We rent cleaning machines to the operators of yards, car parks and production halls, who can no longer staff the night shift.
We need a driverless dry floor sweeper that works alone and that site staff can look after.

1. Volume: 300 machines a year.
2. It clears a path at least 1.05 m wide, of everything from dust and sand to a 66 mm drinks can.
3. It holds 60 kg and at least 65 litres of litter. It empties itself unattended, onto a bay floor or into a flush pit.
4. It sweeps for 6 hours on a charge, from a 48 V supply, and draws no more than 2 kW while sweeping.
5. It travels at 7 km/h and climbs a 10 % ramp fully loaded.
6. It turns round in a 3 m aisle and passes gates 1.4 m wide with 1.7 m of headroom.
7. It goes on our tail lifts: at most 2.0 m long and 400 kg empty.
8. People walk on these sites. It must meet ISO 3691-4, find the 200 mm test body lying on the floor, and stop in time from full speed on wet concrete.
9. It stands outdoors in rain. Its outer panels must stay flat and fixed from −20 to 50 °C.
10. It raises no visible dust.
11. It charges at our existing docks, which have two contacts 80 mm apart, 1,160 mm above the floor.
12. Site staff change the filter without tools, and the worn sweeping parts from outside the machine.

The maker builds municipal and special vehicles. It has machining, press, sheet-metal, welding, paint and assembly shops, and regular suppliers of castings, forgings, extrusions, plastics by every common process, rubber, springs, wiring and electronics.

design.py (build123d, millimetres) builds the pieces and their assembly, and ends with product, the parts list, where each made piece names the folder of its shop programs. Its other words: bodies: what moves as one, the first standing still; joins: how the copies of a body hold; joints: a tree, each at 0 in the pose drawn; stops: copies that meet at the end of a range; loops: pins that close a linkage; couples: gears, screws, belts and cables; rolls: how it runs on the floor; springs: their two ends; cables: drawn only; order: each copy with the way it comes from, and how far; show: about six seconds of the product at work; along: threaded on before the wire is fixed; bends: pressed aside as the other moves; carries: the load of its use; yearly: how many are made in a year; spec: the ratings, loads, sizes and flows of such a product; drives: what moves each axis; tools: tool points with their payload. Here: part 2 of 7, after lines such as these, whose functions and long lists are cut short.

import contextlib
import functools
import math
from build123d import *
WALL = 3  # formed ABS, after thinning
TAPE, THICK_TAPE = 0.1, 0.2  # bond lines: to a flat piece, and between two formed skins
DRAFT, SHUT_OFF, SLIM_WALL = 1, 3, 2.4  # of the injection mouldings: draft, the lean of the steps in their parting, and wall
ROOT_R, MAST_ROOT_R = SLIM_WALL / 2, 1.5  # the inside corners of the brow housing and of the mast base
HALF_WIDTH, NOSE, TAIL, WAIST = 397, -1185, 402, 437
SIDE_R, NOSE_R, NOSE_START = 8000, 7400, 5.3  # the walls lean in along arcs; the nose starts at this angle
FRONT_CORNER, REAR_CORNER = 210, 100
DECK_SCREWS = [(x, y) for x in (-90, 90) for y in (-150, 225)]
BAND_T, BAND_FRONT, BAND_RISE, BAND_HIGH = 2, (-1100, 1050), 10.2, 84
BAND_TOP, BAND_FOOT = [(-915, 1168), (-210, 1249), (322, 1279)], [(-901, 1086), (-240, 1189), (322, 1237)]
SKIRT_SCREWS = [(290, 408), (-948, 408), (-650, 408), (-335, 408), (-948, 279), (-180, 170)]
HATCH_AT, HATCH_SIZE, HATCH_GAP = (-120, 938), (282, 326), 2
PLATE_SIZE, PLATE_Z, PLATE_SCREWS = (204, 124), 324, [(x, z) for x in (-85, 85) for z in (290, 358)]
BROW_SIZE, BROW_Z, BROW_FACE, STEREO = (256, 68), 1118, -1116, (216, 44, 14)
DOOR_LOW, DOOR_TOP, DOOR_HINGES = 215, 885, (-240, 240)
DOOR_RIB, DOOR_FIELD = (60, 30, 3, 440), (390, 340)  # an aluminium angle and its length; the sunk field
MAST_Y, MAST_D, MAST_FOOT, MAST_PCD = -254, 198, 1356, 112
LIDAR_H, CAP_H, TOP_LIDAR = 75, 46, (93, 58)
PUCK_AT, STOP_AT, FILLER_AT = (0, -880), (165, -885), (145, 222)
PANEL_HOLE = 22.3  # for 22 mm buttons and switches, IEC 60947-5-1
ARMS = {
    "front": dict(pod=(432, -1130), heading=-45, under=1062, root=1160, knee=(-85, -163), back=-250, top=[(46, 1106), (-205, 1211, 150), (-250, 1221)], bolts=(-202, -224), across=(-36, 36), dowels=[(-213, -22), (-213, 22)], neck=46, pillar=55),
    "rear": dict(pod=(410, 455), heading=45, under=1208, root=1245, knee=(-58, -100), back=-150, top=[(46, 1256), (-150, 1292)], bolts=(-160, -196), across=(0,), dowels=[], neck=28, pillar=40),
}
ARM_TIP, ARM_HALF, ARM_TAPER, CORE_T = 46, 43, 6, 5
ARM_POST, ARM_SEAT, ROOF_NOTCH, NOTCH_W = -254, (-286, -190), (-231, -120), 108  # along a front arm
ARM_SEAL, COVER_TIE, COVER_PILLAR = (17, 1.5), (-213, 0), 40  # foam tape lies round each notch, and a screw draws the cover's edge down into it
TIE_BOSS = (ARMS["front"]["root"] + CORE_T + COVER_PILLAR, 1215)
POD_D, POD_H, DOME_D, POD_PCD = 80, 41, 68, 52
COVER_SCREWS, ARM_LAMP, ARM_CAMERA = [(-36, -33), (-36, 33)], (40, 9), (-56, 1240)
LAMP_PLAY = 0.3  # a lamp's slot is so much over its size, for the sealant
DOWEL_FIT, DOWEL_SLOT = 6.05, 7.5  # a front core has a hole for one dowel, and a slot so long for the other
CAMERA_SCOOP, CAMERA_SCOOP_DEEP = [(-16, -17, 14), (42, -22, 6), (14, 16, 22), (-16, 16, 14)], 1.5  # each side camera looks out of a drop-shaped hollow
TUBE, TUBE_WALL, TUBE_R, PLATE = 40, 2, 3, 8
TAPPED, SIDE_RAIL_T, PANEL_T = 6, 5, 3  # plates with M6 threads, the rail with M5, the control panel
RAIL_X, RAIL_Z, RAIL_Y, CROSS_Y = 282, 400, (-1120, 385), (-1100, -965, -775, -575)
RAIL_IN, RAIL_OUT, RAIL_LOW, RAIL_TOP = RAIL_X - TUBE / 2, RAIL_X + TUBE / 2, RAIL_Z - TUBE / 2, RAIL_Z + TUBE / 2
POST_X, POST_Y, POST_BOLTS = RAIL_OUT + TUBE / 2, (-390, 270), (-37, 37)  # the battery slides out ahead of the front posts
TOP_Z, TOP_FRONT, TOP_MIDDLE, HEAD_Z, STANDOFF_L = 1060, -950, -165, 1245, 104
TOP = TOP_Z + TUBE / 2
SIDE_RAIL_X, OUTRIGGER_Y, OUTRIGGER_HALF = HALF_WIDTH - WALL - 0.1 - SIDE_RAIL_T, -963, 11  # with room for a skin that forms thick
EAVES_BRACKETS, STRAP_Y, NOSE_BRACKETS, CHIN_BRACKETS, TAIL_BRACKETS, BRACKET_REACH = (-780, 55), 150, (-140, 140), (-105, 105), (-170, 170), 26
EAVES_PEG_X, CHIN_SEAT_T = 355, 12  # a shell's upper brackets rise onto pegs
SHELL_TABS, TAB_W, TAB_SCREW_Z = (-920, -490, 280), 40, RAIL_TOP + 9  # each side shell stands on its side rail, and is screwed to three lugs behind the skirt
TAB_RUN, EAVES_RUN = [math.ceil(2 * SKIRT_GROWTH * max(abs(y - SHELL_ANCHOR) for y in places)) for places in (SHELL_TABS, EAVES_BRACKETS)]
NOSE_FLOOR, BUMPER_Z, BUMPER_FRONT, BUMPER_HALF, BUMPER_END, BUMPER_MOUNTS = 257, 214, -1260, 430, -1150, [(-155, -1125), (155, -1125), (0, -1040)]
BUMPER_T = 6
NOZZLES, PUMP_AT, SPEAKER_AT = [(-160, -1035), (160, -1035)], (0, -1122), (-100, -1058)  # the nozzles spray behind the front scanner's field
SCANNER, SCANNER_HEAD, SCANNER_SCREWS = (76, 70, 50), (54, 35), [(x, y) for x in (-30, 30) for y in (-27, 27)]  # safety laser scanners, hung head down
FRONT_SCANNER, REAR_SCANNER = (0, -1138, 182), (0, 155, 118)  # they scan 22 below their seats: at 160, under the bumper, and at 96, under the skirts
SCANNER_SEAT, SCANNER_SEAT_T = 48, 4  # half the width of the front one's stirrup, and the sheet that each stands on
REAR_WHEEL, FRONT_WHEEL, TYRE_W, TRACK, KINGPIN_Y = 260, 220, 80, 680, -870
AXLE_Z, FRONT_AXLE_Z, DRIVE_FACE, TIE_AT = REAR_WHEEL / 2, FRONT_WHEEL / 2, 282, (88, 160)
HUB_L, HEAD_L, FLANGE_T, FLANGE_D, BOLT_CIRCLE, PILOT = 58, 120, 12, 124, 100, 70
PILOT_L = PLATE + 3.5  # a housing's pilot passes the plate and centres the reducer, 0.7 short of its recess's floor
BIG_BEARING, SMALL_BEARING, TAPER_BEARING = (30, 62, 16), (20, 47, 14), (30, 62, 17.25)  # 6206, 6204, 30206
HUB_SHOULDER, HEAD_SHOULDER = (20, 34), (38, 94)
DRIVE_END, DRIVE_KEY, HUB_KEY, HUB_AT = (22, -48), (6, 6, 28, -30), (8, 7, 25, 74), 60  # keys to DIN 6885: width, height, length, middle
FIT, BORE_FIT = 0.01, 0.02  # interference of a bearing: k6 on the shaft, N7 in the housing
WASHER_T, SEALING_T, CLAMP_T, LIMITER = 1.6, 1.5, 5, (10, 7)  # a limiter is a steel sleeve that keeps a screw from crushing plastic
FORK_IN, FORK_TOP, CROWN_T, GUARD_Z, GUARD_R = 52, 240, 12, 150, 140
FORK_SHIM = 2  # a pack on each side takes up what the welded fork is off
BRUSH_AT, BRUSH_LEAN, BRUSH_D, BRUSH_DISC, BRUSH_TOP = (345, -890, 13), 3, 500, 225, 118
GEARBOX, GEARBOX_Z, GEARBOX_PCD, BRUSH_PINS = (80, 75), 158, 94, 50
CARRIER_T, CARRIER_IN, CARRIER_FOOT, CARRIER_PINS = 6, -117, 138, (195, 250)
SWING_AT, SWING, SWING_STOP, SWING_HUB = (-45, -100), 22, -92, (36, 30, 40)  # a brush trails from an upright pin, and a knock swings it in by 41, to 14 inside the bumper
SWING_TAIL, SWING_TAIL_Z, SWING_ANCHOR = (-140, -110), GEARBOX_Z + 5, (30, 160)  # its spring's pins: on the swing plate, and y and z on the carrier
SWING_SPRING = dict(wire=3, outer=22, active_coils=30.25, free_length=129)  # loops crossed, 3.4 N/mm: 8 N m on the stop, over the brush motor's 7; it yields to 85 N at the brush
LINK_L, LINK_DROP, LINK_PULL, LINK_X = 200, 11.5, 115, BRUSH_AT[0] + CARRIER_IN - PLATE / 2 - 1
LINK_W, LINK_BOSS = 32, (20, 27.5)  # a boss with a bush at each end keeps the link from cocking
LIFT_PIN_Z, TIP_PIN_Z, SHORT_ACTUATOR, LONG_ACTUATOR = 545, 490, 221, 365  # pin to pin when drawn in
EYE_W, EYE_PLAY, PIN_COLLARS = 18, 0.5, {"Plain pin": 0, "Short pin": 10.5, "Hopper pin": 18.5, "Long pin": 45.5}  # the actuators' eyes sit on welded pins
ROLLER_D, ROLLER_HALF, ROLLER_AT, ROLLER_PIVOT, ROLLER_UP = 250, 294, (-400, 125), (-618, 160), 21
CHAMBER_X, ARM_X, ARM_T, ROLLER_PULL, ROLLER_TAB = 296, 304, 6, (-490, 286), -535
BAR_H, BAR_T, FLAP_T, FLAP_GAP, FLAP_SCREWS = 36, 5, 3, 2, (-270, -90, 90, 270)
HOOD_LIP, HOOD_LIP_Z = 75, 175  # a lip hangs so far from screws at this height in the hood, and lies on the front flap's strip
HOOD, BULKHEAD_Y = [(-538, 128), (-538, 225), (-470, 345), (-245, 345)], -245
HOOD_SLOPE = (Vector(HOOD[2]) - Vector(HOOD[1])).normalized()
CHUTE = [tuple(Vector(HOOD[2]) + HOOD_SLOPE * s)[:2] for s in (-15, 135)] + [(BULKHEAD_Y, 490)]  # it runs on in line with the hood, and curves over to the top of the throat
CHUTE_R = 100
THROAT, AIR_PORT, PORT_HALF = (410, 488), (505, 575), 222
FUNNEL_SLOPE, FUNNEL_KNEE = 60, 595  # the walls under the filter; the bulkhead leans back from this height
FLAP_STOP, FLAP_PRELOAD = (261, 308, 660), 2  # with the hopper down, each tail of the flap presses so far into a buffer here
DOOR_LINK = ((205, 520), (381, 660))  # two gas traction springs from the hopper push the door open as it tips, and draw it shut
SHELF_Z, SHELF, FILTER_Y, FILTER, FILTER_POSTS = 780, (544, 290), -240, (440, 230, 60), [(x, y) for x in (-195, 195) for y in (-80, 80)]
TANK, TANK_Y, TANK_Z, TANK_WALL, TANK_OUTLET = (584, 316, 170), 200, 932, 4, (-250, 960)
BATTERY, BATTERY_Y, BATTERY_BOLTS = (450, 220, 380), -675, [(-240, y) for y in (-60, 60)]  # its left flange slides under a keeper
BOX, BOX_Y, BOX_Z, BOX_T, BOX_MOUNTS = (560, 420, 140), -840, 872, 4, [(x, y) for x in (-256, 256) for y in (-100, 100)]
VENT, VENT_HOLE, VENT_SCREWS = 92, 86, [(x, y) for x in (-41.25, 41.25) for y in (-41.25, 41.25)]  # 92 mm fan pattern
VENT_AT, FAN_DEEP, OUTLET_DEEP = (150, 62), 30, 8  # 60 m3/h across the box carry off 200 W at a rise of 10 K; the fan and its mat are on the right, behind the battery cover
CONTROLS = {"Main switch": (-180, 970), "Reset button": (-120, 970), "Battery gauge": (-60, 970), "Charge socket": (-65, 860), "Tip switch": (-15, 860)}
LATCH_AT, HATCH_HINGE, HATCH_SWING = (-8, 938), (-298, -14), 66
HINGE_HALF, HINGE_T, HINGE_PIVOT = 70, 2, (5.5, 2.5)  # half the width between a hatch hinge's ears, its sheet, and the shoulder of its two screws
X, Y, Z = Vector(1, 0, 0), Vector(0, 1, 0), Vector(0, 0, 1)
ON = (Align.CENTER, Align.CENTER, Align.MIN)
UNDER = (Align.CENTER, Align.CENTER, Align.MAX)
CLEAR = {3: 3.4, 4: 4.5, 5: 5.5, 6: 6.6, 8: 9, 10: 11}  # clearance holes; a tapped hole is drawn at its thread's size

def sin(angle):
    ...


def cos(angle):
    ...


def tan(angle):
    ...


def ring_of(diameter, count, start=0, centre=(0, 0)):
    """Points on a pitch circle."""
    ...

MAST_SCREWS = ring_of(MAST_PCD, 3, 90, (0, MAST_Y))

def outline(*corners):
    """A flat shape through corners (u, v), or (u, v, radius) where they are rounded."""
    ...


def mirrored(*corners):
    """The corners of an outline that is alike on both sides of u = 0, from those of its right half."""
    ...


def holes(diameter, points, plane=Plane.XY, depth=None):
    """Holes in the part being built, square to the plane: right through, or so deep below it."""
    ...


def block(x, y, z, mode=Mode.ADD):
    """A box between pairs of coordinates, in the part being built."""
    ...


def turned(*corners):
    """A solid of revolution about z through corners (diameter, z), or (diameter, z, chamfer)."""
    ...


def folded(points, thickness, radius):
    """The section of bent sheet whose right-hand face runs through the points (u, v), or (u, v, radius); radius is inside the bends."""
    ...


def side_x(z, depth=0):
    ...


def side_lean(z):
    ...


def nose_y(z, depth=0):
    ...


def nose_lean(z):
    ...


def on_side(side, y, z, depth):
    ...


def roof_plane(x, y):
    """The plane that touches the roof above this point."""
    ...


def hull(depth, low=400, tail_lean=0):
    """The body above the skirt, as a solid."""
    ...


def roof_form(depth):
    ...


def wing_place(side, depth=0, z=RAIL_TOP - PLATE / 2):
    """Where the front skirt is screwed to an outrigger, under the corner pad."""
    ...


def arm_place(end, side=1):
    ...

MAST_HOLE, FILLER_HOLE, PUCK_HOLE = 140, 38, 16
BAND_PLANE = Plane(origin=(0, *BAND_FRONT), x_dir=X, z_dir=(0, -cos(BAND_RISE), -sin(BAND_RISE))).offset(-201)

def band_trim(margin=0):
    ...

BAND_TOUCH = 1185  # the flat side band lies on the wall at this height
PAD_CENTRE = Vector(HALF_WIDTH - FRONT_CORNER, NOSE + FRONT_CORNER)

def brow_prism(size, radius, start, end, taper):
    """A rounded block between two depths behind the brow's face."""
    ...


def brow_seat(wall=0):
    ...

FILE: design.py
def brow_room():
    with BuildPart() as room:
        add(brow_prism([size - 2 * SLIM_WALL for size in BROW_SIZE], 16 - SLIM_WALL, SLIM_WALL, 40, -DRAFT))
        fillet(room.faces().sort_by(Axis.Y)[0].edges(), 6 - SLIM_WALL)
        add(brow_seat(SLIM_WALL), mode=Mode.SUBTRACT)
        fillet(room.faces().sort_by(Axis.Y)[0].inner_wires()[0].edges(), ROOT_R)
    return room.part


def make_brow_housing():
    with BuildPart() as housing:
        add(brow_prism(BROW_SIZE, 16, 0, 40, -DRAFT))
        fillet(housing.faces().sort_by(Axis.Y)[0].edges(), 6)
        add(brow_seat(), mode=Mode.SUBTRACT)
        add(brow_room(), mode=Mode.SUBTRACT)
        add(hull(-BAND_T - 2 * TAPE), mode=Mode.SUBTRACT)
        holes(12, [(0, BROW_Z - 16)], Plane.XZ)
    return housing.part


# ---------------------------------------------------------------- sensor arms and mast; an arm is drawn along x, with its pod at x = 0
def arm_plan(back, inset):
    half = lambda s: ARM_HALF + (ARM_TIP - s) * tan(ARM_TAPER) - inset
    return [(back, -half(back)), (ARM_TIP - inset, -half(ARM_TIP - inset), 26 - inset), (ARM_TIP - inset, half(ARM_TIP - inset), 26 - inset), (back, half(back))]


def arm_body(end, inset):
    """The outside of an arm's cover, or with an inset its room, which is open below."""
    arm = ARMS[end]
    top = [(s + 5 * (k == 0), z - inset * 1.08, *r) for k, (s, z, *r) in enumerate(arm["top"])]
    with BuildPart() as body:
        extrude(Plane.XY.offset(arm["under"]) * outline(*arm_plan(arm["back"] + inset + 1, inset)), amount=200, dir=Z, taper=DRAFT)
        extrude(Plane.XZ * outline(*top, (arm["back"], 1010), (ARM_TIP + 5, 1010)), amount=100, both=True, mode=Mode.INTERSECT)
        fillet([e for e in body.edges() if min((e @ 0).Z, (e @ 1).Z) > arm["under"] + 1 and (abs((e @ 0).X - (e @ 1).X) > 0.1 or not ROOF_NOTCH[0] < e.center().X < 0)], 10 - inset)
    return body.part


@functools.cache
def arm_bed(end):
    """What a cover's lower edge follows: the underside of the arm, then the body, with a seam's gap."""
    arm, back = ARMS[end], arm_place(end).inverse()
    under = [(-300, arm["root"] - 4), (arm["knee"][1], arm["root"] - 4), (arm["knee"][0], arm["under"], 25), (100, arm["under"])]
    with BuildPart() as bed:
        add(back * hull(-BAND_T - 1, 1000, SHUT_OFF))
        if end == "front":
            extrude(back * (BAND_PLANE * band_trim().moved(Pos(0, 1))), amount=260, dir=Plane(back * Location(BAND_PLANE)).z_dir, mode=Mode.INTERSECT)
        else:
            with Locations(back * on_side(1, BAND_TOP[2][0] + 1, BAND_TOUCH, -BAND_T - 1.5)):
                Box(60, 192, 12, align=(Align.MAX, Align.CENTER, Align.MAX))
        add(back * roof_form(-1))
        block((-300, 100), (-120, 120), (arm["under"] - 40, 1400), Mode.INTERSECT)
        extrude(Plane.XZ * outline(*under, (100, arm["under"] - 40), (-300, arm["under"] - 40)), amount=120, both=True)
    return bed.part


def arm_camera_plane():
    s, z = ARM_CAMERA
    return Plane(origin=(s, -ARM_HALF - (ARM_TIP - s) * tan(ARM_TAPER), z), x_dir=(cos(ARM_TAPER), sin(ARM_TAPER), 0), z_dir=(sin(ARM_TAPER), -cos(ARM_TAPER), 0))


def arm_camera_scoop():
    with BuildPart() as scoop:
        extrude(arm_camera_plane().offset(-CAMERA_SCOOP_DEEP) * outline(*CAMERA_SCOOP), amount=60, dir=-Y)
    return scoop.part


def arm_lamp_plane(end):
    return Plane.YZ.offset(ARM_TIP).shift_origin((ARM_TIP, 0, ARMS[end]["under"] + 29))


def pillar_top(end):
    return ARMS[end]["under"] + CORE_T + ARMS[end]["pillar"]


def arm_lamp_slot(end):
    with BuildPart() as slot:
        with BuildSketch(arm_lamp_plane(end).offset(-WALL - 1)):
            RectangleRounded(*[size + LAMP_PLAY for size in ARM_LAMP], 3)
        extrude(amount=40)
    return slot.part


@functools.cache
def arm_cover(end, camera=True):
    bosses = [(*point, pillar_top(end)) for point in COVER_SCREWS]
    with BuildPart() as room:
        add(arm_body(end, WALL))
        with Locations(*bosses):
            Cone(3.7, 3.7 + 30 * tan(DRAFT), 30, align=ON, mode=Mode.SUBTRACT)
    with BuildPart() as cover:
        add(arm_body(end, 0))
        add(room.part, mode=Mode.SUBTRACT)
        add(arm_bed(end), mode=Mode.SUBTRACT)
        add(arm_lamp_slot(end), mode=Mode.SUBTRACT)
        with Locations(*bosses):
            Cone(1.7, 1.55, 14.5, align=ON, mode=Mode.SUBTRACT)
        if end == "front":
            with Locations((*COVER_TIE, TIE_BOSS[0])):
                Cone(6.8, 7, 5, align=ON)
            with Locations((*COVER_TIE, TIE_BOSS[1])):
                Cone(7, 6.8, TIE_BOSS[1] - TIE_BOSS[0] - 5, align=UNDER)
            with Locations((*COVER_TIE, TIE_BOSS[0])):
                Cone(2.75, 2.95, TIE_BOSS[1] - TIE_BOSS[0], align=ON, mode=Mode.SUBTRACT)
        else:
            add(arm_camera_scoop(), mode=Mode.SUBTRACT)
            if camera:
                holes(22, [(0, 0)], arm_camera_plane().offset(2), 8)
    return cover.part.solids().sort_by(SortBy.VOLUME)[-1]


def turned_over(piece):
    with BuildPart() as part:
        add(piece)
        mirror(about=Plane.XZ, mode=Mode.REPLACE)
    return part.part


def make_front_left_cover():
    return arm_cover("front")


def make_front_right_cover():
    return turned_over(arm_cover("front"))


def make_rear_left_cover():
    return arm_cover("rear")


def make_rear_right_cover():
    return turned_over(arm_cover("rear"))


def arm_bolts(end):
    return [(s, t) for s in ARMS[end]["bolts"] for t in ARMS[end]["across"]]


def arm_core(end):
    """The bent steel floor of an arm, which carries the pod from the upper frame."""
    arm = ARMS[end]
    tail, (low, high) = arm["bolts"][1] - 14, arm["knee"]
    wide = arm_plan(low + 8, WALL + 0.6)
    with BuildPart() as core:
        extrude(Plane.XZ * folded([(tail, arm["root"]), (high, arm["root"]), (low, arm["under"]), (ARM_TIP, arm["under"])], CORE_T, 6), amount=60, both=True)
        half, neck = wide[-1][1], high - 9
        plan = outline(*wide, (neck, half), (neck, arm["neck"], 3), (tail, arm["neck"], 5), (tail, -arm["neck"], 5), (neck, -arm["neck"], 3), (neck, -half))
        extrude(Plane.XY.offset(1000) * plan, amount=400, mode=Mode.INTERSECT)
        holes(CLEAR[6], arm_bolts(end))
        if arm["dowels"]:
            holes(DOWEL_FIT, arm["dowels"])
            holes(5, [COVER_TIE])
        holes(CLEAR[4], ring_of(POD_PCD, 3) + COVER_SCREWS)
        holes(16, [(0, 0)])
    return core.part


def make_front_core():
    arm = ARMS["front"]
    with BuildPart() as core:
        add(arm_core("front"))
        with BuildSketch(Plane.XY.offset(arm["root"])):  # the slot points at the other dowel: it clocks the arm, and leaves their distance free
            with Locations(arm["dowels"][1]):
                SlotOverall(DOWEL_SLOT, DOWEL_FIT, rotation=90)
        extrude(amount=CORE_T, mode=Mode.SUBTRACT)
    return core.part


def make_rear_core():
    return arm_core("rear")


def mast_cone(inset):
    with BuildPart() as cone:
        with Locations((0, MAST_Y, MAST_FOOT - inset)):
            Cone(MAST_D / 2 - inset + 75 * tan(DRAFT), MAST_D / 2 - inset, 75, align=UNDER)
        if inset:
            fillet(cone.faces().sort_by(Axis.Z)[-1].edges(), MAST_ROOT_R)
    return cone.part


def make_mast_base():
    with BuildPart() as base:
        add(mast_cone(0))
        add(mast_cone(SLIM_WALL), mode=Mode.SUBTRACT)
        add(roof_form(-THICK_TAPE), mode=Mode.SUBTRACT)
        with Locations(*[(*point, MAST_FOOT) for point in MAST_SCREWS]):  # feet that stand on the standoffs, round the limiters
            Cone(7.2, 7.4, LIMITER[1], align=UNDER)
        holes(LIMITER[0] + 0.4, MAST_SCREWS)
        holes(40, [(0, MAST_Y)])
    return base.part.solids().sort_by(SortBy.VOLUME)[-1]


def make_lidar_cap():
    with BuildPart() as cap:
        add(turned((32, CAP_H), (32, CAP_H - 8), (72, CAP_H - 8), (72, 0), (MAST_D - 12, 0, 0.5), (MAST_D - 12, 6), (MAST_D, 6, 1), (MAST_D, CAP_H, 12)))
        holes(CLEAR[6], ring_of(MAST_PCD, 3, 90))
        holes(CLEAR[4], ring_of(50, 3, 30))
    return cap.part


def make_standoff():
    return turned((0, 18), (6, 18), (6, 0), (20, 0, 0.5), (20, STANDOFF_L, 0.5), (6, STANDOFF_L), (6, STANDOFF_L - 18), (0, STANDOFF_L - 18))


def bracket(reach, lean, hole=CLEAR[6], high=55):
    """An angle that is bonded to a shell; its heel is the origin, and its foot points to -x."""
    with BuildPart() as angle:
        extrude(Plane.XZ * folded([(-reach - 10, 0), (0, 0), (-high * sin(lean), high * cos(lean))], 2, 2), amount=20, both=True)
        holes(hole, [(-reach, 0)], Plane.XY.offset(3), 5)
    return angle.part


RIVET_HEAD = 1.5
STRAP_Z, EAVES_Z, BROW_TOP, BROW_LOW, CHIN_Z = TOP + RIVET_HEAD, TOP - 2, TOP + TAPPED, TOP - 12, RAIL_TOP + 4 + CHIN_SEAT_T + RIVET_HEAD
BROW_PEGS = [(x, nose_y(BROW_TOP, WALL + TAPE) + BRACKET_REACH) for x in NOSE_BRACKETS]


TAIL_NUTS, RIB_Z = [(x, TAIL - 24) for x in DOOR_HINGES], DOOR_TOP - 5 - DOOR_RIB[3] / 2


def make_hinge_bracket():
    """It backs a door hinge from the tank's tray, and its upstand stops the tank."""
    foot, stop = TANK_Z + RIVET_HEAD + 3, TANK_Y + TANK[1] / 2 + 5
    with BuildPart() as angle:
        extrude(Plane.YZ * folded([(TAIL - WALL, DOOR_TOP + 5), (TAIL - WALL, foot), (stop, foot), (stop, foot + 32)], 3, 3), amount=30, both=True)
        holes(CLEAR[6], [(0, TAIL_NUTS[0][1])])
        holes(CLEAR[6], [(x, DOOR_TOP + 18) for x in (-18, 18)], Plane.XZ)
    return angle.part


def door_rib(end):
    """An angle along z, with the hinge's screws at one end."""
    wide, deep, wall, length = DOOR_RIB
    with BuildPart() as rib:
        extrude(outline((0, 0), (wide, 0), (wide, wall), (wall, wall), (wall, deep), (0, deep)), amount=length / 2, both=True)
        holes(CLEAR[6], [(wide / 2 + x, end * (length / 2 - 13)) for x in (-18, 18)], Plane.XZ)
        holes(8.2, [(TAIL - WALL - DOOR_LINK[1][0], end * (DOOR_LINK[1][1] - RIB_Z))], Plane.YZ)
    return rib.part


def make_left_rib():
    return door_rib(1)


def make_right_rib():
    return door_rib(-1)


def make_plain_bracket():
    return bracket(BRACKET_REACH, 0)


TAB_X = side_x(RAIL_TOP + 80, WALL + TAPE)
TAB_CRANK = round(SIDE_RAIL_X - TAB_X, 2)
SHELL_TAB = [(0, 20), (0, 78), (-2, 78), (-2, 26), (TAB_CRANK, 26), (TAB_CRANK, 0), (TAB_CRANK + 2, 0), (TAB_CRANK + 2, 20)]  # x from the shell, y from the top of the side rail


def shell_tab(run=0):
    with BuildPart() as tab:
        extrude(outline(*SHELL_TAB), amount=TAB_W / 2, both=True)
        if run:
            with BuildSketch(Plane.YZ):
                with Locations((TAB_SCREW_Z - RAIL_TOP, 0)):
                    SlotCenterToCenter(run, CLEAR[5], rotation=90)
            extrude(amount=40, both=True, mode=Mode.SUBTRACT)
        else:
            holes(CLEAR[5], [(TAB_SCREW_Z - RAIL_TOP, 0)], Plane.YZ)
    return tab.part


def make_shell_tab():
    return shell_tab()


def make_slotted_tab():
    return shell_tab(TAB_RUN)


def make_stop_bracket():
    """It stands on the upper frame, and takes the blow on the stop button, whose nut clamps the roof to it; the button's axis is z."""
    lean, under = roof_plane(*STOP_AT).z_dir.Y, -WALL - 0.2
    leg = lambda w: ((TOP_FRONT + TUBE / 2 - STOP_AT[1] - w * lean) / math.sqrt(1 - lean**2), w)
    with BuildPart() as angle:
        extrude(Plane.YZ * folded([(26, under), leg(under), leg(-180)], CLAMP_T, CLAMP_T), amount=25, both=True)
        holes(PANEL_HOLE + 0.7, [(0, 0)], depth=12)
    return angle.part


def make_eaves_bracket():
    """Its slot slides along the peg as the shell grows."""
    reach = side_x(EAVES_Z, WALL + TAPE) - EAVES_PEG_X
    with BuildPart() as angle:
        add(bracket(reach, -side_lean(EAVES_Z - 27), 5))
        with BuildSketch():
            with Locations((-reach, 0)):
                SlotCenterToCenter(EAVES_RUN, 7, rotation=90)
        extrude(amount=3, both=True, mode=Mode.SUBTRACT)
    return angle.part


def make_chin_bracket():
    return bracket(BRACKET_REACH, nose_lean(CHIN_Z + 27), 9)


def make_brow_bracket():
    """Its peg holds it back; the hole leaves the nose room to swing."""
    return bracket(BROW_PEGS[0][1] - nose_y(BROW_LOW, WALL + TAPE) - 1.7, -nose_lean(BROW_LOW - 27), 10)


def make_roof_bracket():
    return bracket(BRACKET_REACH, nose_lean(BROW_TOP + 42), high=85)


HATCH_PLANE = Plane(origin=(side_x(HATCH_AT[1]), 0, HATCH_AT[1]), x_dir=Y, z_dir=(sin(side_lean(HATCH_AT[1])), 0, -cos(side_lean(HATCH_AT[1]))))


def hinge_channel(half, pad, cheek, hole):
    """Drawn on HATCH_PLANE: a pad that is bonded to the skin, and a cheek bent in from each end."""
    face = -WALL - TAPE - (half - 2 * HINGE_T) ** 2 / (2 * SIDE_R)
    with BuildPart() as channel:
        extrude(Plane.YZ.offset(pad[0]) * folded([(-12, -half), (face, -half), (face, half), (-12, half)], HINGE_T, HINGE_T), amount=pad[1] - pad[0], dir=X)
        for end in (1, -1):
            extrude(Plane.XY.offset(end * (half - HINGE_T / 2)) * cheek, amount=HINGE_T / 2, both=True)
        holes(hole, [HATCH_HINGE])
    return channel.part


def make_hatch_leaf():
    """Two swan necks on a pad that is bonded to the hatch."""
    (y, n), near, far = HATCH_HINGE, HATCH_SWING - 7, HATCH_SWING + 5
    neck = outline((y + near - 7, n + 5), (y + near - 7, n), (y + near, n - 7), (y + near, n - near, near - 9), (y + 4, n - near, 3), (y + 4, n - 10), (y + 6, n - 6), (y + 6, n + 6, 5), (y - 7, n + 6, 5),
                   (y - 7, n - far, 6), (y + far, n - far, far - 9), (y + far, n - 7), (y + far + 21, n), (y + far + 21, n + 5))
    return hinge_channel(HINGE_HALF - 0.25, (y + near - 7, y + far + 21), neck, HINGE_PIVOT[0] + 0.2)


def make_hatch_hinge():
    y, n = HATCH_HINGE
    ear = outline((y - 50, n + 5), (y - 50, n - 8, 4), (y + 7, n - 8, 5), (y + 7, n + 5, 4))
    return hinge_channel(HINGE_HALF + HINGE_T, (y - 50, y - 12), ear, 4.2)


# ---------------------------------------------------------------- chassis and upper frame
def tube(length, nuts=()):
    """Square tube along z, with a vent in its -y wall and holes for rivet nuts in its +y wall."""
    with BuildPart() as part:
        with BuildSketch():
            RectangleRounded(TUBE, TUBE, TUBE_R)
            RectangleRounded(TUBE - 2 * TUBE_WALL, TUBE - 2 * TUBE_WALL, TUBE_R - TUBE_WALL, mode=Mode.SUBTRACT)
        extrude(amount=length)
        holes(4, [(0, length / 2)], Plane.XZ.offset(TUBE / 2), 5)
        if nuts:
            holes(9, [(0, z) for z in nuts], Plane.XZ.offset(5 - TUBE / 2), 6)
    return part.part


def make_rail():
    return tube(RAIL_Y[1] - RAIL_Y[0])


def make_cross_tube():
    return tube(2 * RAIL_IN)


def make_tie_tube():
    return tube(2 * (DRIVE_FACE - PLATE))


def make_front_post():
    return tube(TOP - TUBE - RAIL_TOP - PLATE)


def make_rear_post():
    return tube(HEAD_Z - TAPPED - RAIL_TOP - PLATE)


TOP_RAIL_Y = (TOP_FRONT - TUBE / 2, POST_Y[1] - TUBE / 2)


def make_top_rail():
    return tube(TOP_RAIL_Y[1] - TOP_RAIL_Y[0], [TOP_RAIL_Y[1] - STRAP_Y])


def make_top_tube():
    return tube(2 * RAIL_OUT)


def make_mast_post():
    return tube(HEAD_Z - TAPPED - TOP)


def make_arm_post():
    return tube(ARMS["front"]["root"] - PLATE - TOP)


def make_drive_plate():
    with BuildPart() as plate:
        extrude(Plane.YZ * outline(*mirrored((58, AXLE_Z - 68, 30), (118, AXLE_Z + 5, 15), (118, RAIL_LOW))), amount=PLATE / 2, both=True)
        extrude(Plane.YZ * outline(*mirrored((72, 225, 20), (72, RAIL_LOW - 40, 20))), amount=PLATE, both=True, mode=Mode.SUBTRACT)
        holes(PILOT + 0.4, [(0, AXLE_Z)], Plane.YZ)
        holes(CLEAR[10], ring_of(BOLT_CIRCLE, 4, 45, (0, AXLE_Z)), Plane.YZ)
    return plate.part


def make_steering_deck():
    with BuildPart() as deck:
        with BuildSketch():
            RectangleRounded(200, CROSS_Y[2] - CROSS_Y[1] + 24, 10)
        extrude(amount=PLATE)
        holes(PILOT + 0.4, [(0, 0)])
        holes(CLEAR[10], ring_of(BOLT_CIRCLE, 4, 45))
    return deck.part


def make_post_seat():
    with BuildPart() as seat:
        block((0, SIDE_RAIL_X - RAIL_OUT), (-52, 52), (-PLATE, 0))
        holes(CLEAR[10], [(POST_X - RAIL_OUT, y) for y in POST_BOLTS])
        holes(7.98, [(POST_X - RAIL_OUT, 0)])
    return seat.part


def make_seat_gusset():
    with BuildPart() as gusset:
        extrude(Plane.XZ * outline((0, -PLATE), (0, 2 - TUBE), (10, 2 - TUBE), (54, -PLATE - 6), (54, -PLATE)), amount=PLATE / 2, both=True)
    return gusset.part


def make_flap_lug():
    with BuildPart() as lug:
        extrude(Plane.XZ * outline((-11, -14, 6), (RAIL_OUT - FLAP_STOP[0], -14), (RAIL_OUT - FLAP_STOP[0], 14), (-11, 14, 6)), amount=PLATE / 2, both=True)
        holes(6, [(0, 0)], Plane.XZ)
    return lug.part


def make_post_foot():
    with BuildPart() as foot:
        with BuildSketch():
            RectangleRounded(TUBE + 10, 104, 6)
        extrude(amount=PLATE)
        holes(CLEAR[10], [(0, y) for y in POST_BOLTS])
        holes(8.3, [(0, 0)])
    return foot.part


def make_outrigger():
    """It carries the front of the side rail, and backs the skirts round the corner."""
    rear, notch = OUTRIGGER_Y + OUTRIGGER_HALF, OUTRIGGER_Y - OUTRIGGER_HALF
    with BuildPart() as outrigger:
        with BuildSketch():
            add(outline((RAIL_OUT, rear), (RAIL_OUT, NOSE), (HALF_WIDTH, NOSE), (HALF_WIDTH, notch), (SIDE_RAIL_X, notch), (SIDE_RAIL_X, rear)))
            with Locations(PAD_CENTRE):
                Circle(FRONT_CORNER - WALL, mode=Mode.INTERSECT)
            add(outline((316, -980, 10), (316, -1085, 10), (372, -1030, 15), (376, -980, 10)), mode=Mode.SUBTRACT)
        extrude(amount=PLATE / 2, both=True)
        holes(4, [(0, 0)], Plane(wing_place(1, WALL, 0)), 14)
    return outrigger.part


def make_side_rail():
    """It carries skirt and shell: a bar with a tab down to each of the low screws."""
    (front, front_z), (rear, rear_z) = SKIRT_SCREWS[-2:]
    low, start, end = RAIL_TOP - 30, OUTRIGGER_Y - OUTRIGGER_HALF, SHELL_TABS[-1] + TAB_W / 2
    with BuildPart() as rail:
        extrude(Plane.YZ * outline((start, RAIL_TOP), (start, front_z - 12, 8), (front + 12, front_z - 12, 8), (front + 12, low, 8), (rear - 20, low, 8), (rear - 13, rear_z - 12, 8), (rear + 13, rear_z - 12, 8), (rear + 20, low, 8), (end, low), (end, RAIL_TOP)), amount=SIDE_RAIL_T / 2, both=True)
        holes(5, SKIRT_SCREWS, Plane.YZ)
    return rail.part


def make_shell_lug():
    with BuildPart() as lug:
        slab(TAB_W, 30, 2, (-SIDE_RAIL_T, 0), (0, RAIL_TOP + 15 - TAB_SCREW_Z))
        holes(5, [(0, 0)])
    return lug.part


def make_eaves_lug():
    with BuildPart() as lug:
        slab(50, 30, 5, (0, TAPPED), (-16, 0))
        holes(5.98, [(0, 0)])
    return lug.part


def make_actuator_tab():
    with BuildPart() as tab:
        extrude(Plane.YZ * outline(*mirrored((22, RAIL_LOW + 8), (22, RAIL_TOP + 10), (16, LIFT_PIN_Z + 16, 14))), amount=PLATE / 2, both=True)
        holes(PIN_HOLE, [(0, LIFT_PIN_Z)], Plane.YZ)
    return tab.part


def make_tipper_tab():
    with BuildPart() as tab:
        extrude(Plane.YZ * outline((-60, RAIL_TOP), (22, RAIL_TOP), (11, TIP_PIN_Z - 28, 20), (11, TIP_PIN_Z + 16, 10), (-16, TIP_PIN_Z + 16, 12)), amount=PLATE / 2, both=True)
        holes(PIN_HOLE, [(0, TIP_PIN_Z)], Plane.YZ)
    return tab.part


PIN_HOLE = 12.2


def eye_pin(name):
    """z runs out of the plate that it is welded into; a circlip keeps the eye on."""
    collar, (groove, clip), journal = PIN_COLLARS[name], CLIPS[10], 9.97
    end = collar + EYE_W + 2 * EYE_PLAY
    root = [(0, -6), (12, -6, 0.5), (12, 0), (20, 0), (20, collar, 0.5)] if collar else [(0, -PLATE - 3), (12, -PLATE - 3), (12, 0)]
    return turned(*root, (journal, collar), (journal, end), (groove, end), (groove, end + clip + 0.1), (journal, end + clip + 0.1), (journal, end + 3.5, 0.8), (0, end + 3.5))


def make_plain_pin():
    return eye_pin("Plain pin")


def make_short_pin():
    return eye_pin("Short pin")


def make_hopper_pin():
    return eye_pin("Hopper pin")


def make_long_pin():
    return eye_pin("Long pin")


CHIN_SCREWS = [(x, nose_y(CHIN_Z, WALL + TAPE) + BRACKET_REACH) for x in CHIN_BRACKETS]


def make_chin_seat():
    with BuildPart() as seat:
        slab(36, 34, 5, (0, CHIN_SEAT_T))
        holes(CLEAR[6], [(0, 0)])
    return seat.part


def make_nose_plate():
    with BuildPart() as plate:
        section = folded([(CROSS_Y[0] + 10, RAIL_TOP + 4), (NOSE + WALL, RAIL_TOP + 4), (NOSE + WALL, NOSE_FLOOR), (BUMPER_MOUNTS[-1][1] + 24, NOSE_FLOOR)], 4, 4)
        extrude(Plane.YZ * section, amount=180, both=True)
        holes(4, PLATE_SCREWS, Plane.XZ)
        low, high = Plane.XY.offset(NOSE_FLOOR + 6), Plane.XY.offset(RAIL_TOP + 6)
        holes(CLEAR[8], BUMPER_MOUNTS, low, 8)
        holes(10.4, NOZZLES, low, 8)
        holes(5, [(x, FRONT_SCANNER[1] + y) for x, y in STIRRUP_SCREWS], low, 8)
        holes(56, [SPEAKER_AT], low, 8)
        holes(4, ring_of(84, 2, 0, SPEAKER_AT), low, 8)
        holes(CLEAR[6], CHIN_SCREWS, high, 8)
        holes(16, CHIN_SCREWS, low, 8)  # for the key that frees the nose from below
        holes(4, [(PUMP_AT[0] + x, PUMP_AT[1] - 12) for x in (-62, 62)], high, 8)
    return plate.part


def make_bumper_bar():
    """It hangs on three mounts, so that it can't nod."""
    half, front, (x, y), (_, rear) = BUMPER_HALF - 8, BUMPER_FRONT + 8, *BUMPER_MOUNTS[1:]
    with BuildPart() as bar:
        with BuildSketch():
            add(outline(*mirrored((half, front, 92), (half, BUMPER_END, 6), (half - 50, BUMPER_END, 6), (half - 70, front + 62, 30), (x + 36, front + 62, 12), (x + 26, y + 32, 24), (26, rear + 26, 20))))
            add(outline(*mirrored((x - 28, front + 62, 12), (x - 28, y + 12, 15), (14, rear - 24, 12))), mode=Mode.SUBTRACT)
        extrude(amount=BUMPER_T / 2, both=True)
        holes(CLEAR[8], BUMPER_MOUNTS)
    return bar.part


def scanner_holes():
    holes(SCANNER_HEAD[0] + 2, [(0, 0)])
    holes(CLEAR[4], SCANNER_SCREWS)


STIRRUP_SCREWS = [(x, y) for x in (-72, 72) for y in (-22, 22)]


def make_scanner_stirrup():
    """It hangs from the nose plate through the bumper's window, so that the scanner meets the lying 200 mm test piece of ISO 3691-4."""
    t = SCANNER_SEAT_T
    half, top = SCANNER_SEAT + t, NOSE_FLOOR - FRONT_SCANNER[2] - t
    with BuildPart() as stirrup:
        extrude(Plane.XZ * folded(mirrored((-half - 30, top), (-half, top), (-half, -t)), t, t), amount=SCANNER[1] / 2, both=True)
        scanner_holes()
        holes(CLEAR[5], STIRRUP_SCREWS)
    return stirrup.part


def make_scanner_shelf():
    front, t = TIE_AT[0] + TUBE / 2 - REAR_SCANNER[1], SCANNER_SEAT_T
    with BuildPart() as shelf:
        extrude(Plane.YZ * folded([(front, TIE_AT[1] + 10 - REAR_SCANNER[2]), (front, -t), (42, -t)], t, t), amount=SCANNER[0] / 2 + t, both=True)
        scanner_holes()
    return shelf.part


def make_battery_keeper():
    top = RAIL_TOP + TAPPED + 4 + 0.5 + PANEL_T
    with BuildPart() as keeper:
        extrude(Plane.XZ * folded([(RAIL_IN, RAIL_Z - 8), (RAIL_IN, top), (BATTERY[0] / 2 + 8, top)], PANEL_T, PANEL_T), amount=70, both=True)
    return keeper.part


def make_battery_tray():
    with BuildPart() as tray:
        with BuildSketch():
            RectangleRounded(2 * RAIL_IN - 12, BATTERY[1], 8)
            with Locations((-110, 0), (110, 0)):
                RectangleRounded(180, 130, 20, mode=Mode.SUBTRACT)
        extrude(amount=TAPPED)
        holes(6, BATTERY_BOLTS)
    return tray.part


def hanging_tray(floor, y):
    """A trough that is welded between the top rails."""
    section = folded([(-RAIL_OUT, TOP - 12), (-RAIL_OUT, floor - 2), (RAIL_OUT, floor - 2), (RAIL_OUT, TOP - 12)], 2, 2)
    with BuildPart() as tray:
        extrude(Plane.XZ.offset(-y[0]) * section, amount=y[1] - y[0], dir=Y)
    return tray.part


def make_tank_tray():
    with BuildPart() as tray:
        front = TANK_Y - TANK[1] / 2
        add(hanging_tray(TANK_Z, (front, TAIL - 16)))
        extrude(Plane.YZ * folded([(front - 4, TANK_Z + 40), (front - 4, TANK_Z - 2), (front + 20, TANK_Z - 2)], 2, 2), amount=200, both=True)  # a lip stops the tank
        for x in (-120, 120):
            extrude(Pos(x, TANK_Y, TANK_Z - 5) * outline(*mirrored((85, -105, 25), (85, 105, 25))), amount=10, mode=Mode.SUBTRACT)
        holes(9, TAIL_NUTS)
    return tray.part


BOX_MOUNT = (25, 20, 6)


def make_box_tray():
    floor = BOX_Z - BOX_MOUNT[1]
    with BuildPart() as tray:
        add(hanging_tray(floor, (TOP_FRONT + TUBE / 2 + 2, BOX_Y + 165)))
        block((-288, 288), (BOX_Y - 125, BOX_Y), (floor - 2, floor))
        extrude(Pos(0, BOX_Y, floor - 5) * outline(*mirrored((120, -70, 25), (120, 110, 25))), amount=10, mode=Mode.SUBTRACT)
        holes(CLEAR[6], [(x, BOX_Y + y) for x, y in BOX_MOUNTS])
        with BuildSketch(Plane.YZ.offset(-RAIL_OUT)):  # for the box's fan
            with Locations((BOX_Y + VENT_AT[0], BOX_Z + VENT_AT[1])):
                RectangleRounded(VENT + 16, VENT + 16, 8)
        extrude(amount=5, both=True, mode=Mode.SUBTRACT)
    return tray.part


def make_brow_plate():
    front = BROW_PEGS[0][1] - 16
    with BuildPart() as plate:
        extrude(Plane.XY.offset(TOP) * outline(*mirrored((170, TOP_FRONT + 8), (170, front, 10), (105, front, 10), (80, TOP_FRONT - 45, 15))), amount=TAPPED)
        holes(5.98, BROW_PEGS)
    return plate.part


def make_arm_seat():
    with BuildPart() as seat:
        with BuildSketch():
            with Locations((sum(ARM_SEAT) / 2, 0)):
                RectangleRounded(ARM_SEAT[1] - ARM_SEAT[0], 2 * ARMS["front"]["neck"] + 4, 8)
        extrude(amount=PLATE)
        holes(6, arm_bolts("front"))
        holes(5.98, ARMS["front"]["dowels"])
    return seat.part


def make_mast_plate():
    (x, y), front = DECK_SCREWS[2], MAST_Y - 55
    with BuildPart() as plate:
        extrude(Plane.XY.offset(HEAD_Z - TAPPED) * outline(*mirrored((70, front, 20), (x + 28, y + 18, 16))), amount=TAPPED)
        holes(CLEAR[6], MAST_SCREWS + [p for p in DECK_SCREWS if p[1] < 0])
    return plate.part


def make_tail_plate():
    screws = [(arm_place("rear", side) * Pos(s, 0, 0)).position for side in (1, -1) for s in ARMS["rear"]["bolts"]]
    with BuildPart() as plate:
        extrude(Plane.XY.offset(HEAD_Z - TAPPED) * outline(*mirrored((POST_X + 24, 190, 15), (POST_X + 24, TAIL - 11, 88))), amount=TAPPED)
        extrude(Plane.XY.offset(HEAD_Z - TAPPED) * outline(*mirrored((195, 258, 20), (195, TAIL - 45, 20))), amount=TAPPED, mode=Mode.SUBTRACT)
        holes(CLEAR[6], [p for p in DECK_SCREWS if p[1] > 0])
        holes(FILLER_HOLE, [FILLER_AT])
        holes(13, TAIL_NUTS)  # for the driver that reaches the hinge brackets' screws
        holes(6, [(p.X, p.Y) for p in screws] + [(x, TAIL - WALL - TAPE - BRACKET_REACH) for x in TAIL_BRACKETS])
    return plate.part


def make_control_panel():
    with BuildPart() as plate:
        extrude(Plane.YZ.offset(RAIL_OUT - PANEL_T) * outline((-230, 800, 10), (20, 800, 10), (20, TOP - 12), (TOP_MIDDLE + 24, TOP - 12), (TOP_MIDDLE + 24, TOP - 46, 5), (-230, TOP - 46, 10)), amount=PANEL_T)
        holes(PANEL_HOLE, [*CONTROLS.values(), LATCH_AT], Plane.YZ)
    return plate.part

def make_latch_plate():
    with BuildPart() as plate:
        slab(84, 40, 5, (-PANEL_T, 0), (22, 0))
        holes(PANEL_HOLE, [(0, 0)])
    return plate.part


# ---------------------------------------------------------------- wheel hubs and steering head; z runs out from the plate that they are bolted to
def bearing_housing(length, shoulder):
    bore, pilot = BIG_BEARING[1] - BORE_FIT, PILOT - 0.05
    with BuildPart() as housing:
        add(turned((bore, -PILOT_L, 0.8), (pilot, -PILOT_L, 0.5), (pilot, 0), (FLANGE_D, 0, 0.5), (FLANGE_D, FLANGE_T, 0.5), (78, FLANGE_T), (78, length, 1), (bore, length, 0.8), (bore, shoulder[1]), (55, shoulder[1]), (55, shoulder[0]), (bore, shoulder[0])))
        holes(CLEAR[10], ring_of(BOLT_CIRCLE, 4, 45))
    return housing.part


def make_hub_housing():
    return bearing_housing(HUB_L, HUB_SHOULDER)


def make_head_housing():
    return bearing_housing(HEAD_L, HEAD_SHOULDER)


def keyway(diameter, key):
    """The seat of a DIN 6885 key in the shaft being built, facing +x."""
    width, height, length, middle = key
    with BuildSketch(Plane.YZ.offset(diameter / 2 - KEY_DEPTH[width])) as seat:
        with Locations((0, middle)):
            SlotOverall(length, width, rotation=90)
    extrude(seat.sketch, amount=10, mode=Mode.SUBTRACT)


def hub_keyway(diameter, width, z):
    """The keyway in the bore of the hub being built, facing +x."""
    block((0, diameter / 2 + HUB_DEPTH[width]), (-width / 2, width / 2), z, Mode.SUBTRACT)


KEY_DEPTH, HUB_DEPTH = {4: 2.5, 5: 3, 6: 3.5, 8: 4}, {4: 1.8, 5: 2.3, 6: 2.8, 8: 3.3}
CLIPS = {30: (28.6, 1.5), 20: (19, 1.2), 10: (9.6, 1)}  # DIN 471: groove diameter and ring thickness


def make_rear_axle():
    seat, (groove, clip), (end, tip) = BIG_BEARING[0] + FIT, CLIPS[30], DRIVE_END
    inner, collar, outer = HUB_SHOULDER[0] - BIG_BEARING[2], HUB_SHOULDER[1] + BIG_BEARING[2], HUB_AT + 29
    with BuildPart() as axle:
        add(turned((0, tip), (end - 0.02, tip, 1), (end - 0.02, -2), (seat, -2, 1), (seat, inner - clip - 0.1), (groove, inner - clip - 0.1), (groove, inner), (seat, inner), (seat, collar),
                   (40, collar, 1), (40, HUB_AT, 0.5), (29.98, HUB_AT), (29.98, outer, 1), (10, outer), (10, outer - 26), (0, outer - 26)))
        keyway(end, DRIVE_KEY)
        keyway(30, HUB_KEY)
    return axle.part


def make_wheel_hub():
    with BuildPart() as hub:
        add(turned((30, 0, 0.8), (FLANGE_D, 0, 0.5), (FLANGE_D, FLANGE_T, 0.5), (50, FLANGE_T), (50, 30, 1), (30, 30, 0.5)))
        hub_keyway(30, HUB_KEY[0], (-1, 31))
        holes(10, ring_of(BOLT_CIRCLE, 4, 45))
    return hub.part


HEAD_Z0 = RAIL_LOW - PLATE
NUT_SEAT = HEAD_SHOULDER[0] - TAPER_BEARING[2]


def make_kingpin():
    seat, (end, tip), collar, fork = TAPER_BEARING[0] + FIT, DRIVE_END, HEAD_SHOULDER[1] + TAPER_BEARING[2], HEAD_Z0 - FORK_TOP
    with BuildPart() as pin:
        add(turned((0, tip), (end - 0.02, tip, 1), (end - 0.02, 10), (30, 10, 1), (30, NUT_SEAT + 1), (27.6, NUT_SEAT + 1), (27.6, NUT_SEAT + 4), (seat, NUT_SEAT + 4), (seat, collar),
                   (40, collar, 1), (40, fork), (30, fork), (30, fork + CROWN_T + 3, 1), (0, fork + CROWN_T + 3)))
        keyway(end, DRIVE_KEY)
    return pin.part


def make_fork_crown():
    with BuildPart() as crown:
        with BuildSketch():
            RectangleRounded(2 * (FORK_IN + PLATE + 4), 98, 5)
        extrude(amount=-CROWN_T)
        holes(30.2, [(0, 0)])
    return crown.part


def make_fork_leg():
    with BuildPart() as leg:
        extrude(Plane.YZ * outline(*mirrored((24, FRONT_AXLE_Z - 26, 20), (45, 185, 60), (45, FORK_TOP - CROWN_T))), amount=PLATE / 2, both=True)
        holes(CLEAR[10], [(0, FRONT_AXLE_Z)], Plane.YZ)
    return leg.part


def make_wheel_guard():
    with BuildPart() as guard:
        with BuildSketch():
            Circle(GUARD_R)
            RectangleRounded(2 * (FORK_IN + PLATE), FRONT_WHEEL + 8, 12, mode=Mode.SUBTRACT)
        extrude(amount=4)
    return guard.part


FRONT_HUB = 32


def make_front_axle():
    seat, inner, end = SMALL_BEARING[0] + FIT, FRONT_HUB - SMALL_BEARING[2], FORK_IN - FORK_SHIM - 0.2
    half = [(25, inner, 0.5), (seat, inner), (seat, end, 1), (10, end), (10, end - 22), (0, end - 22)]
    return turned(*half, *[(d, -z, *c) for d, z, *c in reversed(half)])


def make_axle_sleeve():
    length = FORK_IN - FORK_SHIM - FRONT_HUB
    return turned((20.2, 0), (27, 0), (27, length, 0.4), (20.2, length))


# ---------------------------------------------------------------- side brush units
def brush_place(side):
    return Pos(side * BRUSH_AT[0], *BRUSH_AT[1:]) * Rot(BRUSH_LEAN, 0, 0) * Rot(0, 0, 90 - 90 * side)


CARRIER_EYES = [(BRUSH_AT[1] - h * sin(BRUSH_LEAN), BRUSH_AT[2] + h * cos(BRUSH_LEAN)) for h in CARRIER_PINS]
LINK_EYES = [(y + LINK_L * cos(LINK_DROP), z + LINK_L * sin(LINK_DROP)) for y, z in CARRIER_EYES]
LINK_PIN = (LINK_EYES[1][0] - LINK_PULL * cos(LINK_DROP), LINK_EYES[1][1] - LINK_PULL * sin(LINK_DROP))


def make_left_carrier():
    """Its upright stops the swing plate at both ends."""
    (x, y), top, heel = SWING_AT, CARRIER_PINS[1] + 16, CARRIER_IN - 3
    plan = outline((heel, 43), (heel, SWING_STOP), (heel + 25, SWING_STOP, 5), (x - 25, y - 24, 15), (x + 24, y - 24, 20), (x + 24, y + 28, 15), (heel + 40, y + 38, 15), (heel + 40, 43, 5))
    upright = outline((y - 30, CARRIER_FOOT - 5), (43, CARRIER_FOOT - 5), (43, 187), (17, top, 14), (-17, top, 14), (-50, 178, 30), (y - 30, 178))
    with BuildPart() as carrier:
        extrude(Plane.XZ * folded([(CARRIER_IN, top + 5), (CARRIER_IN, CARRIER_FOOT), (0, CARRIER_FOOT)], CARRIER_T, 8), amount=140, both=True)
        extrude(plan, amount=400, dir=Z, mode=Mode.INTERSECT)
        extrude(Plane.YZ * upright, amount=140, both=True, mode=Mode.INTERSECT)
        holes(16.2, [SWING_AT])
        holes(PIN_HOLE, [SWING_ANCHOR], Plane.YZ)
        holes(8, [(0, h) for h in CARRIER_PINS], Plane.YZ)
    return carrier.part


def make_right_carrier():
    return turned_over(make_left_carrier())


def make_swing_plate():
    """It carries the gear motor. Its tail rests on the carrier's front edge; swung in, its heel lies flat on the carrier."""
    (x, y), (tail, tip), half = SWING_AT, SWING_TAIL, GEARBOX[0] / 2 + 3
    reach = x - CARRIER_IN - CARRIER_T
    heel = [(x - reach * cos(SWING) + s * sin(SWING), y + reach * sin(SWING) + s * cos(SWING), 5) for s in (110, 85)]
    edge = outline((half, -half, 8), (half, half, 5), (-half, half, 5), *heel, (x - 15, y + 50, 20), (x - 35, SWING_STOP, 15), (tail - 14, SWING_STOP, 8), (tail - 14, tip - 14, 8), (x + 20, tip - 14, 20))
    with BuildPart() as plate:
        extrude(edge, amount=CARRIER_T / 2, both=True)
        holes(34, [(0, 0)])
        holes(CLEAR[6], ring_of(GEARBOX_PCD, 4, 45))
        holes(SWING_HUB[1] + 0.2, [SWING_AT])
        holes(PIN_HOLE, [SWING_TAIL])
    return plate.part


def make_swing_hub():
    diameter, spigot, length = SWING_HUB
    return turned((25, 0, 0.5), (spigot, 0, 0.5), (spigot, CARRIER_T), (diameter, CARRIER_T), (diameter, length, 0.5), (25, length, 0.5))


BUSH_FLANGE = ARM_X - CHAMBER_X - 4.3
SWING_COLLAR = GEARBOX_Z - CARRIER_FOOT - 2 * CARRIER_T - BUSH_FLANGE
SWING_CLIP = SWING_COLLAR + SWING_HUB[2] + 2 * BUSH_FLANGE + 0.3


def make_swing_pin():
    (groove, clip), end = CLIPS[20], SWING_CLIP
    return turned((0, -CARRIER_T), (16, -CARRIER_T, 0.5), (16, 0), (32, 0), (32, SWING_COLLAR, 0.5), (20, SWING_COLLAR), (20, end), (groove, end), (groove, end + clip + 0.1), (20, end + clip + 0.1), (20, end + 5, 1), (0, end + 5))


EYE_MIDDLE = EYE_PLAY + EYE_W / 2
SPRING_PIN, SWING_SEATS = 10, (15.5, EYE_MIDDLE)  # the pins that the loops go round, and how far out on them the swing spring's lie
SWING_SPRING_L = math.dist((CARRIER_IN - SWING_SEATS[0], *SWING_ANCHOR), (*SWING_TAIL, SWING_TAIL_Z + SWING_SEATS[1])) + SPRING_PIN + SWING_SPRING["wire"]


def tension_spring(sizes, length):
    """Its free and fitted lengths take in both loops, to the middle of their wire."""
    wire, mean = sizes["wire"], sizes["outer"] - sizes["wire"]
    coils = mean - wire / 2
    with BuildPart() as loop:
        with BuildLine(Plane.XZ):
            leg = Line((mean / 2, coils + wire), (mean / 2, mean / 2))
            JernArc(leg @ 1, leg % 1, mean / 2, -240)
        with BuildSketch(Plane.XY.offset(coils + wire)):
            with Locations((mean / 2, 0)):
                Circle(wire / 2 - 0.05)
        sweep()
        split(bisect_by=Plane.XY)
    with BuildPart() as spring:
        add(Pos(0, 0, coils) * ring(mean - wire, mean + wire, length - 2 * coils))  # the coils are drawn as a tube, and the loops only to that length
        with Locations(Pos(), Pos(0, 0, length) * Rot(0, 0, 360 * sizes["active_coils"]) * Rot(180, 0, 0)):
            add(loop.part)
    return spring.part


def make_swing_spring():
    """A tension spring that is hooked over two pins."""
    return tension_spring(SWING_SPRING, SWING_SPRING_L)


def make_brush_link():
    with BuildPart() as link:
        with BuildSketch(Plane.YZ):
            with Locations((-LINK_L / 2, 0)):
                SlotCenterToCenter(LINK_L, LINK_W)
        extrude(amount=PLATE / 2, both=True)
        holes(LINK_BOSS[0] + 0.2, [(0, 0), (-LINK_L, 0)], Plane.YZ)
        holes(PIN_HOLE, [(-LINK_PULL, 0)], Plane.YZ)
    return link.part


def make_link_boss():
    diameter, length = LINK_BOSS
    return turned((12, 0, 0.5), (diameter, 0, 0.5), (diameter, PLATE), (diameter + 4, PLATE), (diameter + 4, length, 0.5), (12, length, 0.5))


def make_link_hanger():
    """It is welded under and behind a cross tube."""
    (y, z), front, rear = LINK_EYES[0], CROSS_Y[2] - TUBE / 2, CROSS_Y[2] + TUBE / 2
    edge = outline((front + 4, RAIL_LOW), (y - 17, z - 16, 13), (y + 16, z - 16, 13), (y + 16, RAIL_LOW - 50, 30), (rear + 16, RAIL_TOP - 8), (rear, RAIL_TOP - 8), (rear, RAIL_LOW))
    with BuildPart() as hanger:
        extrude(Plane.YZ * edge, amount=PLATE / 2, both=True)
        holes(8, LINK_EYES, Plane.YZ)
    return hanger.part


def make_brush_hub():
    with BuildPart() as hub:
        add(turned((15, 0, 0.5), (70, 0, 0.5), (70, 8, 0.5), (28, 8), (28, 28, 0.5), (15, 28, 0.5)))
        hub_keyway(15, 5, (-1, 29))
        holes(5.98, ring_of(BRUSH_PINS, 2, 90))
        holes(5, [(0, 18)], Plane.XZ, 20)
    return hub.part


# ---------------------------------------------------------------- roller chamber, arms and seals
def make_chamber_wall():
    y, z = ROLLER_PIVOT
    with BuildPart() as wall:
        edge = outline((y - 28, z + 28, 26), (y - 28, z - 28, 26), (-545, z - 28, 6), (-534, z - 10), (-520, 258, 100), (BULKHEAD_Y + 8, 258), (BULKHEAD_Y + 8, RAIL_LOW), (-456, RAIL_LOW), (-562, z + 28, 20))
        extrude(Plane.YZ * edge, amount=2, both=True)
        holes(25, [ROLLER_PIVOT], Plane.YZ)
    return wall.part


def make_hood():
    start, across = Vector(CHUTE[0]), Vector(-HOOD_SLOPE.Y, HOOD_SLOPE.X) * 10
    window = outline(tuple(start - across)[:2], (0, HOOD[-1][1] - 20), (0, HOOD[-1][1] + 20), (HOOD[1][0], HOOD[-1][1] + 20), tuple(start + across)[:2])
    with BuildPart() as hood:
        extrude(Plane.YZ * folded(HOOD, 2, 2), amount=CHAMBER_X, both=True)
        extrude(Plane.YZ * window, amount=TOWER_HALF, both=True, mode=Mode.SUBTRACT)
        holes(CLEAR[5], [(x, HOOD_LIP_Z) for x in FLAP_SCREWS], Plane.XZ)
    return hood.part


def make_chute():
    with BuildPart() as chute:
        extrude(Plane.YZ * folded(CHUTE, 2, CHUTE_R), amount=TOWER_HALF, both=True)
    return chute.part


def ports(margin=0):
    """The litter throat and the air port, as seen from the front."""
    with BuildSketch() as openings:
        for low, high in (THROAT, AIR_PORT):
            with Locations((0, (low + high) / 2)):
                RectangleRounded(2 * (PORT_HALF + margin), high - low + 2 * margin, 12)
    return openings.sketch


SHELF_UNDER = SHELF_Z - TAPPED
FUNNEL_REAR = (BULKHEAD_Y + (SHELF_UNDER - FUNNEL_KNEE) / tan(FUNNEL_SLOPE), SHELF_UNDER)
SHELF_HOLE = (FILTER[0] - 34, FILTER[1] - 34)


def make_bulkhead():
    edge = outline(*mirrored((ARM_X - 2, 100), (ARM_X - 2, 256), (CHAMBER_X, 256), (CHAMBER_X, RAIL_LOW), (RAIL_IN, RAIL_LOW), (RAIL_IN, RAIL_TOP), (TOWER_HALF + 6, RAIL_TOP + 20), (TOWER_HALF + 6, SHELF_Z)))
    with BuildPart() as wall:
        extrude(Plane.YZ * folded([FUNNEL_REAR, (BULKHEAD_Y, FUNNEL_KNEE), (BULKHEAD_Y, 90)], 2, 2), amount=ARM_X, both=True)
        extrude(Plane.XZ * edge, amount=300, both=True, mode=Mode.INTERSECT)
        extrude(Plane.XZ * ports(), amount=300, mode=Mode.SUBTRACT)
    return wall.part


TOWER_HALF, TOWER_FRONT = 236, FILTER_Y - SHELF_HOLE[1] / 2


def make_tower_wall():
    foot = HOOD[-1][1] + 2
    with BuildPart() as wall:
        extrude(Plane.YZ * outline((BULKHEAD_Y, foot), (BULKHEAD_Y, FUNNEL_KNEE), FUNNEL_REAR, (TOWER_FRONT - 30, SHELF_UNDER), (TOWER_FRONT - 30, 495, 20), (-420, 455, 20), (HOOD[2][0] - 3, foot + 6), (HOOD[2][0] - 3, foot)), amount=1, both=True)
    return wall.part


def make_dust_slide():
    sill = AIR_PORT[0] - 1
    with BuildPart() as slide:
        extrude(Plane.YZ * folded([(BULKHEAD_Y - 0.01, sill), (TOWER_FRONT, sill + (BULKHEAD_Y - TOWER_FRONT) * tan(FUNNEL_SLOPE)), (TOWER_FRONT, SHELF_UNDER)], 2, 2), amount=TOWER_HALF, both=True)
    return slide.part
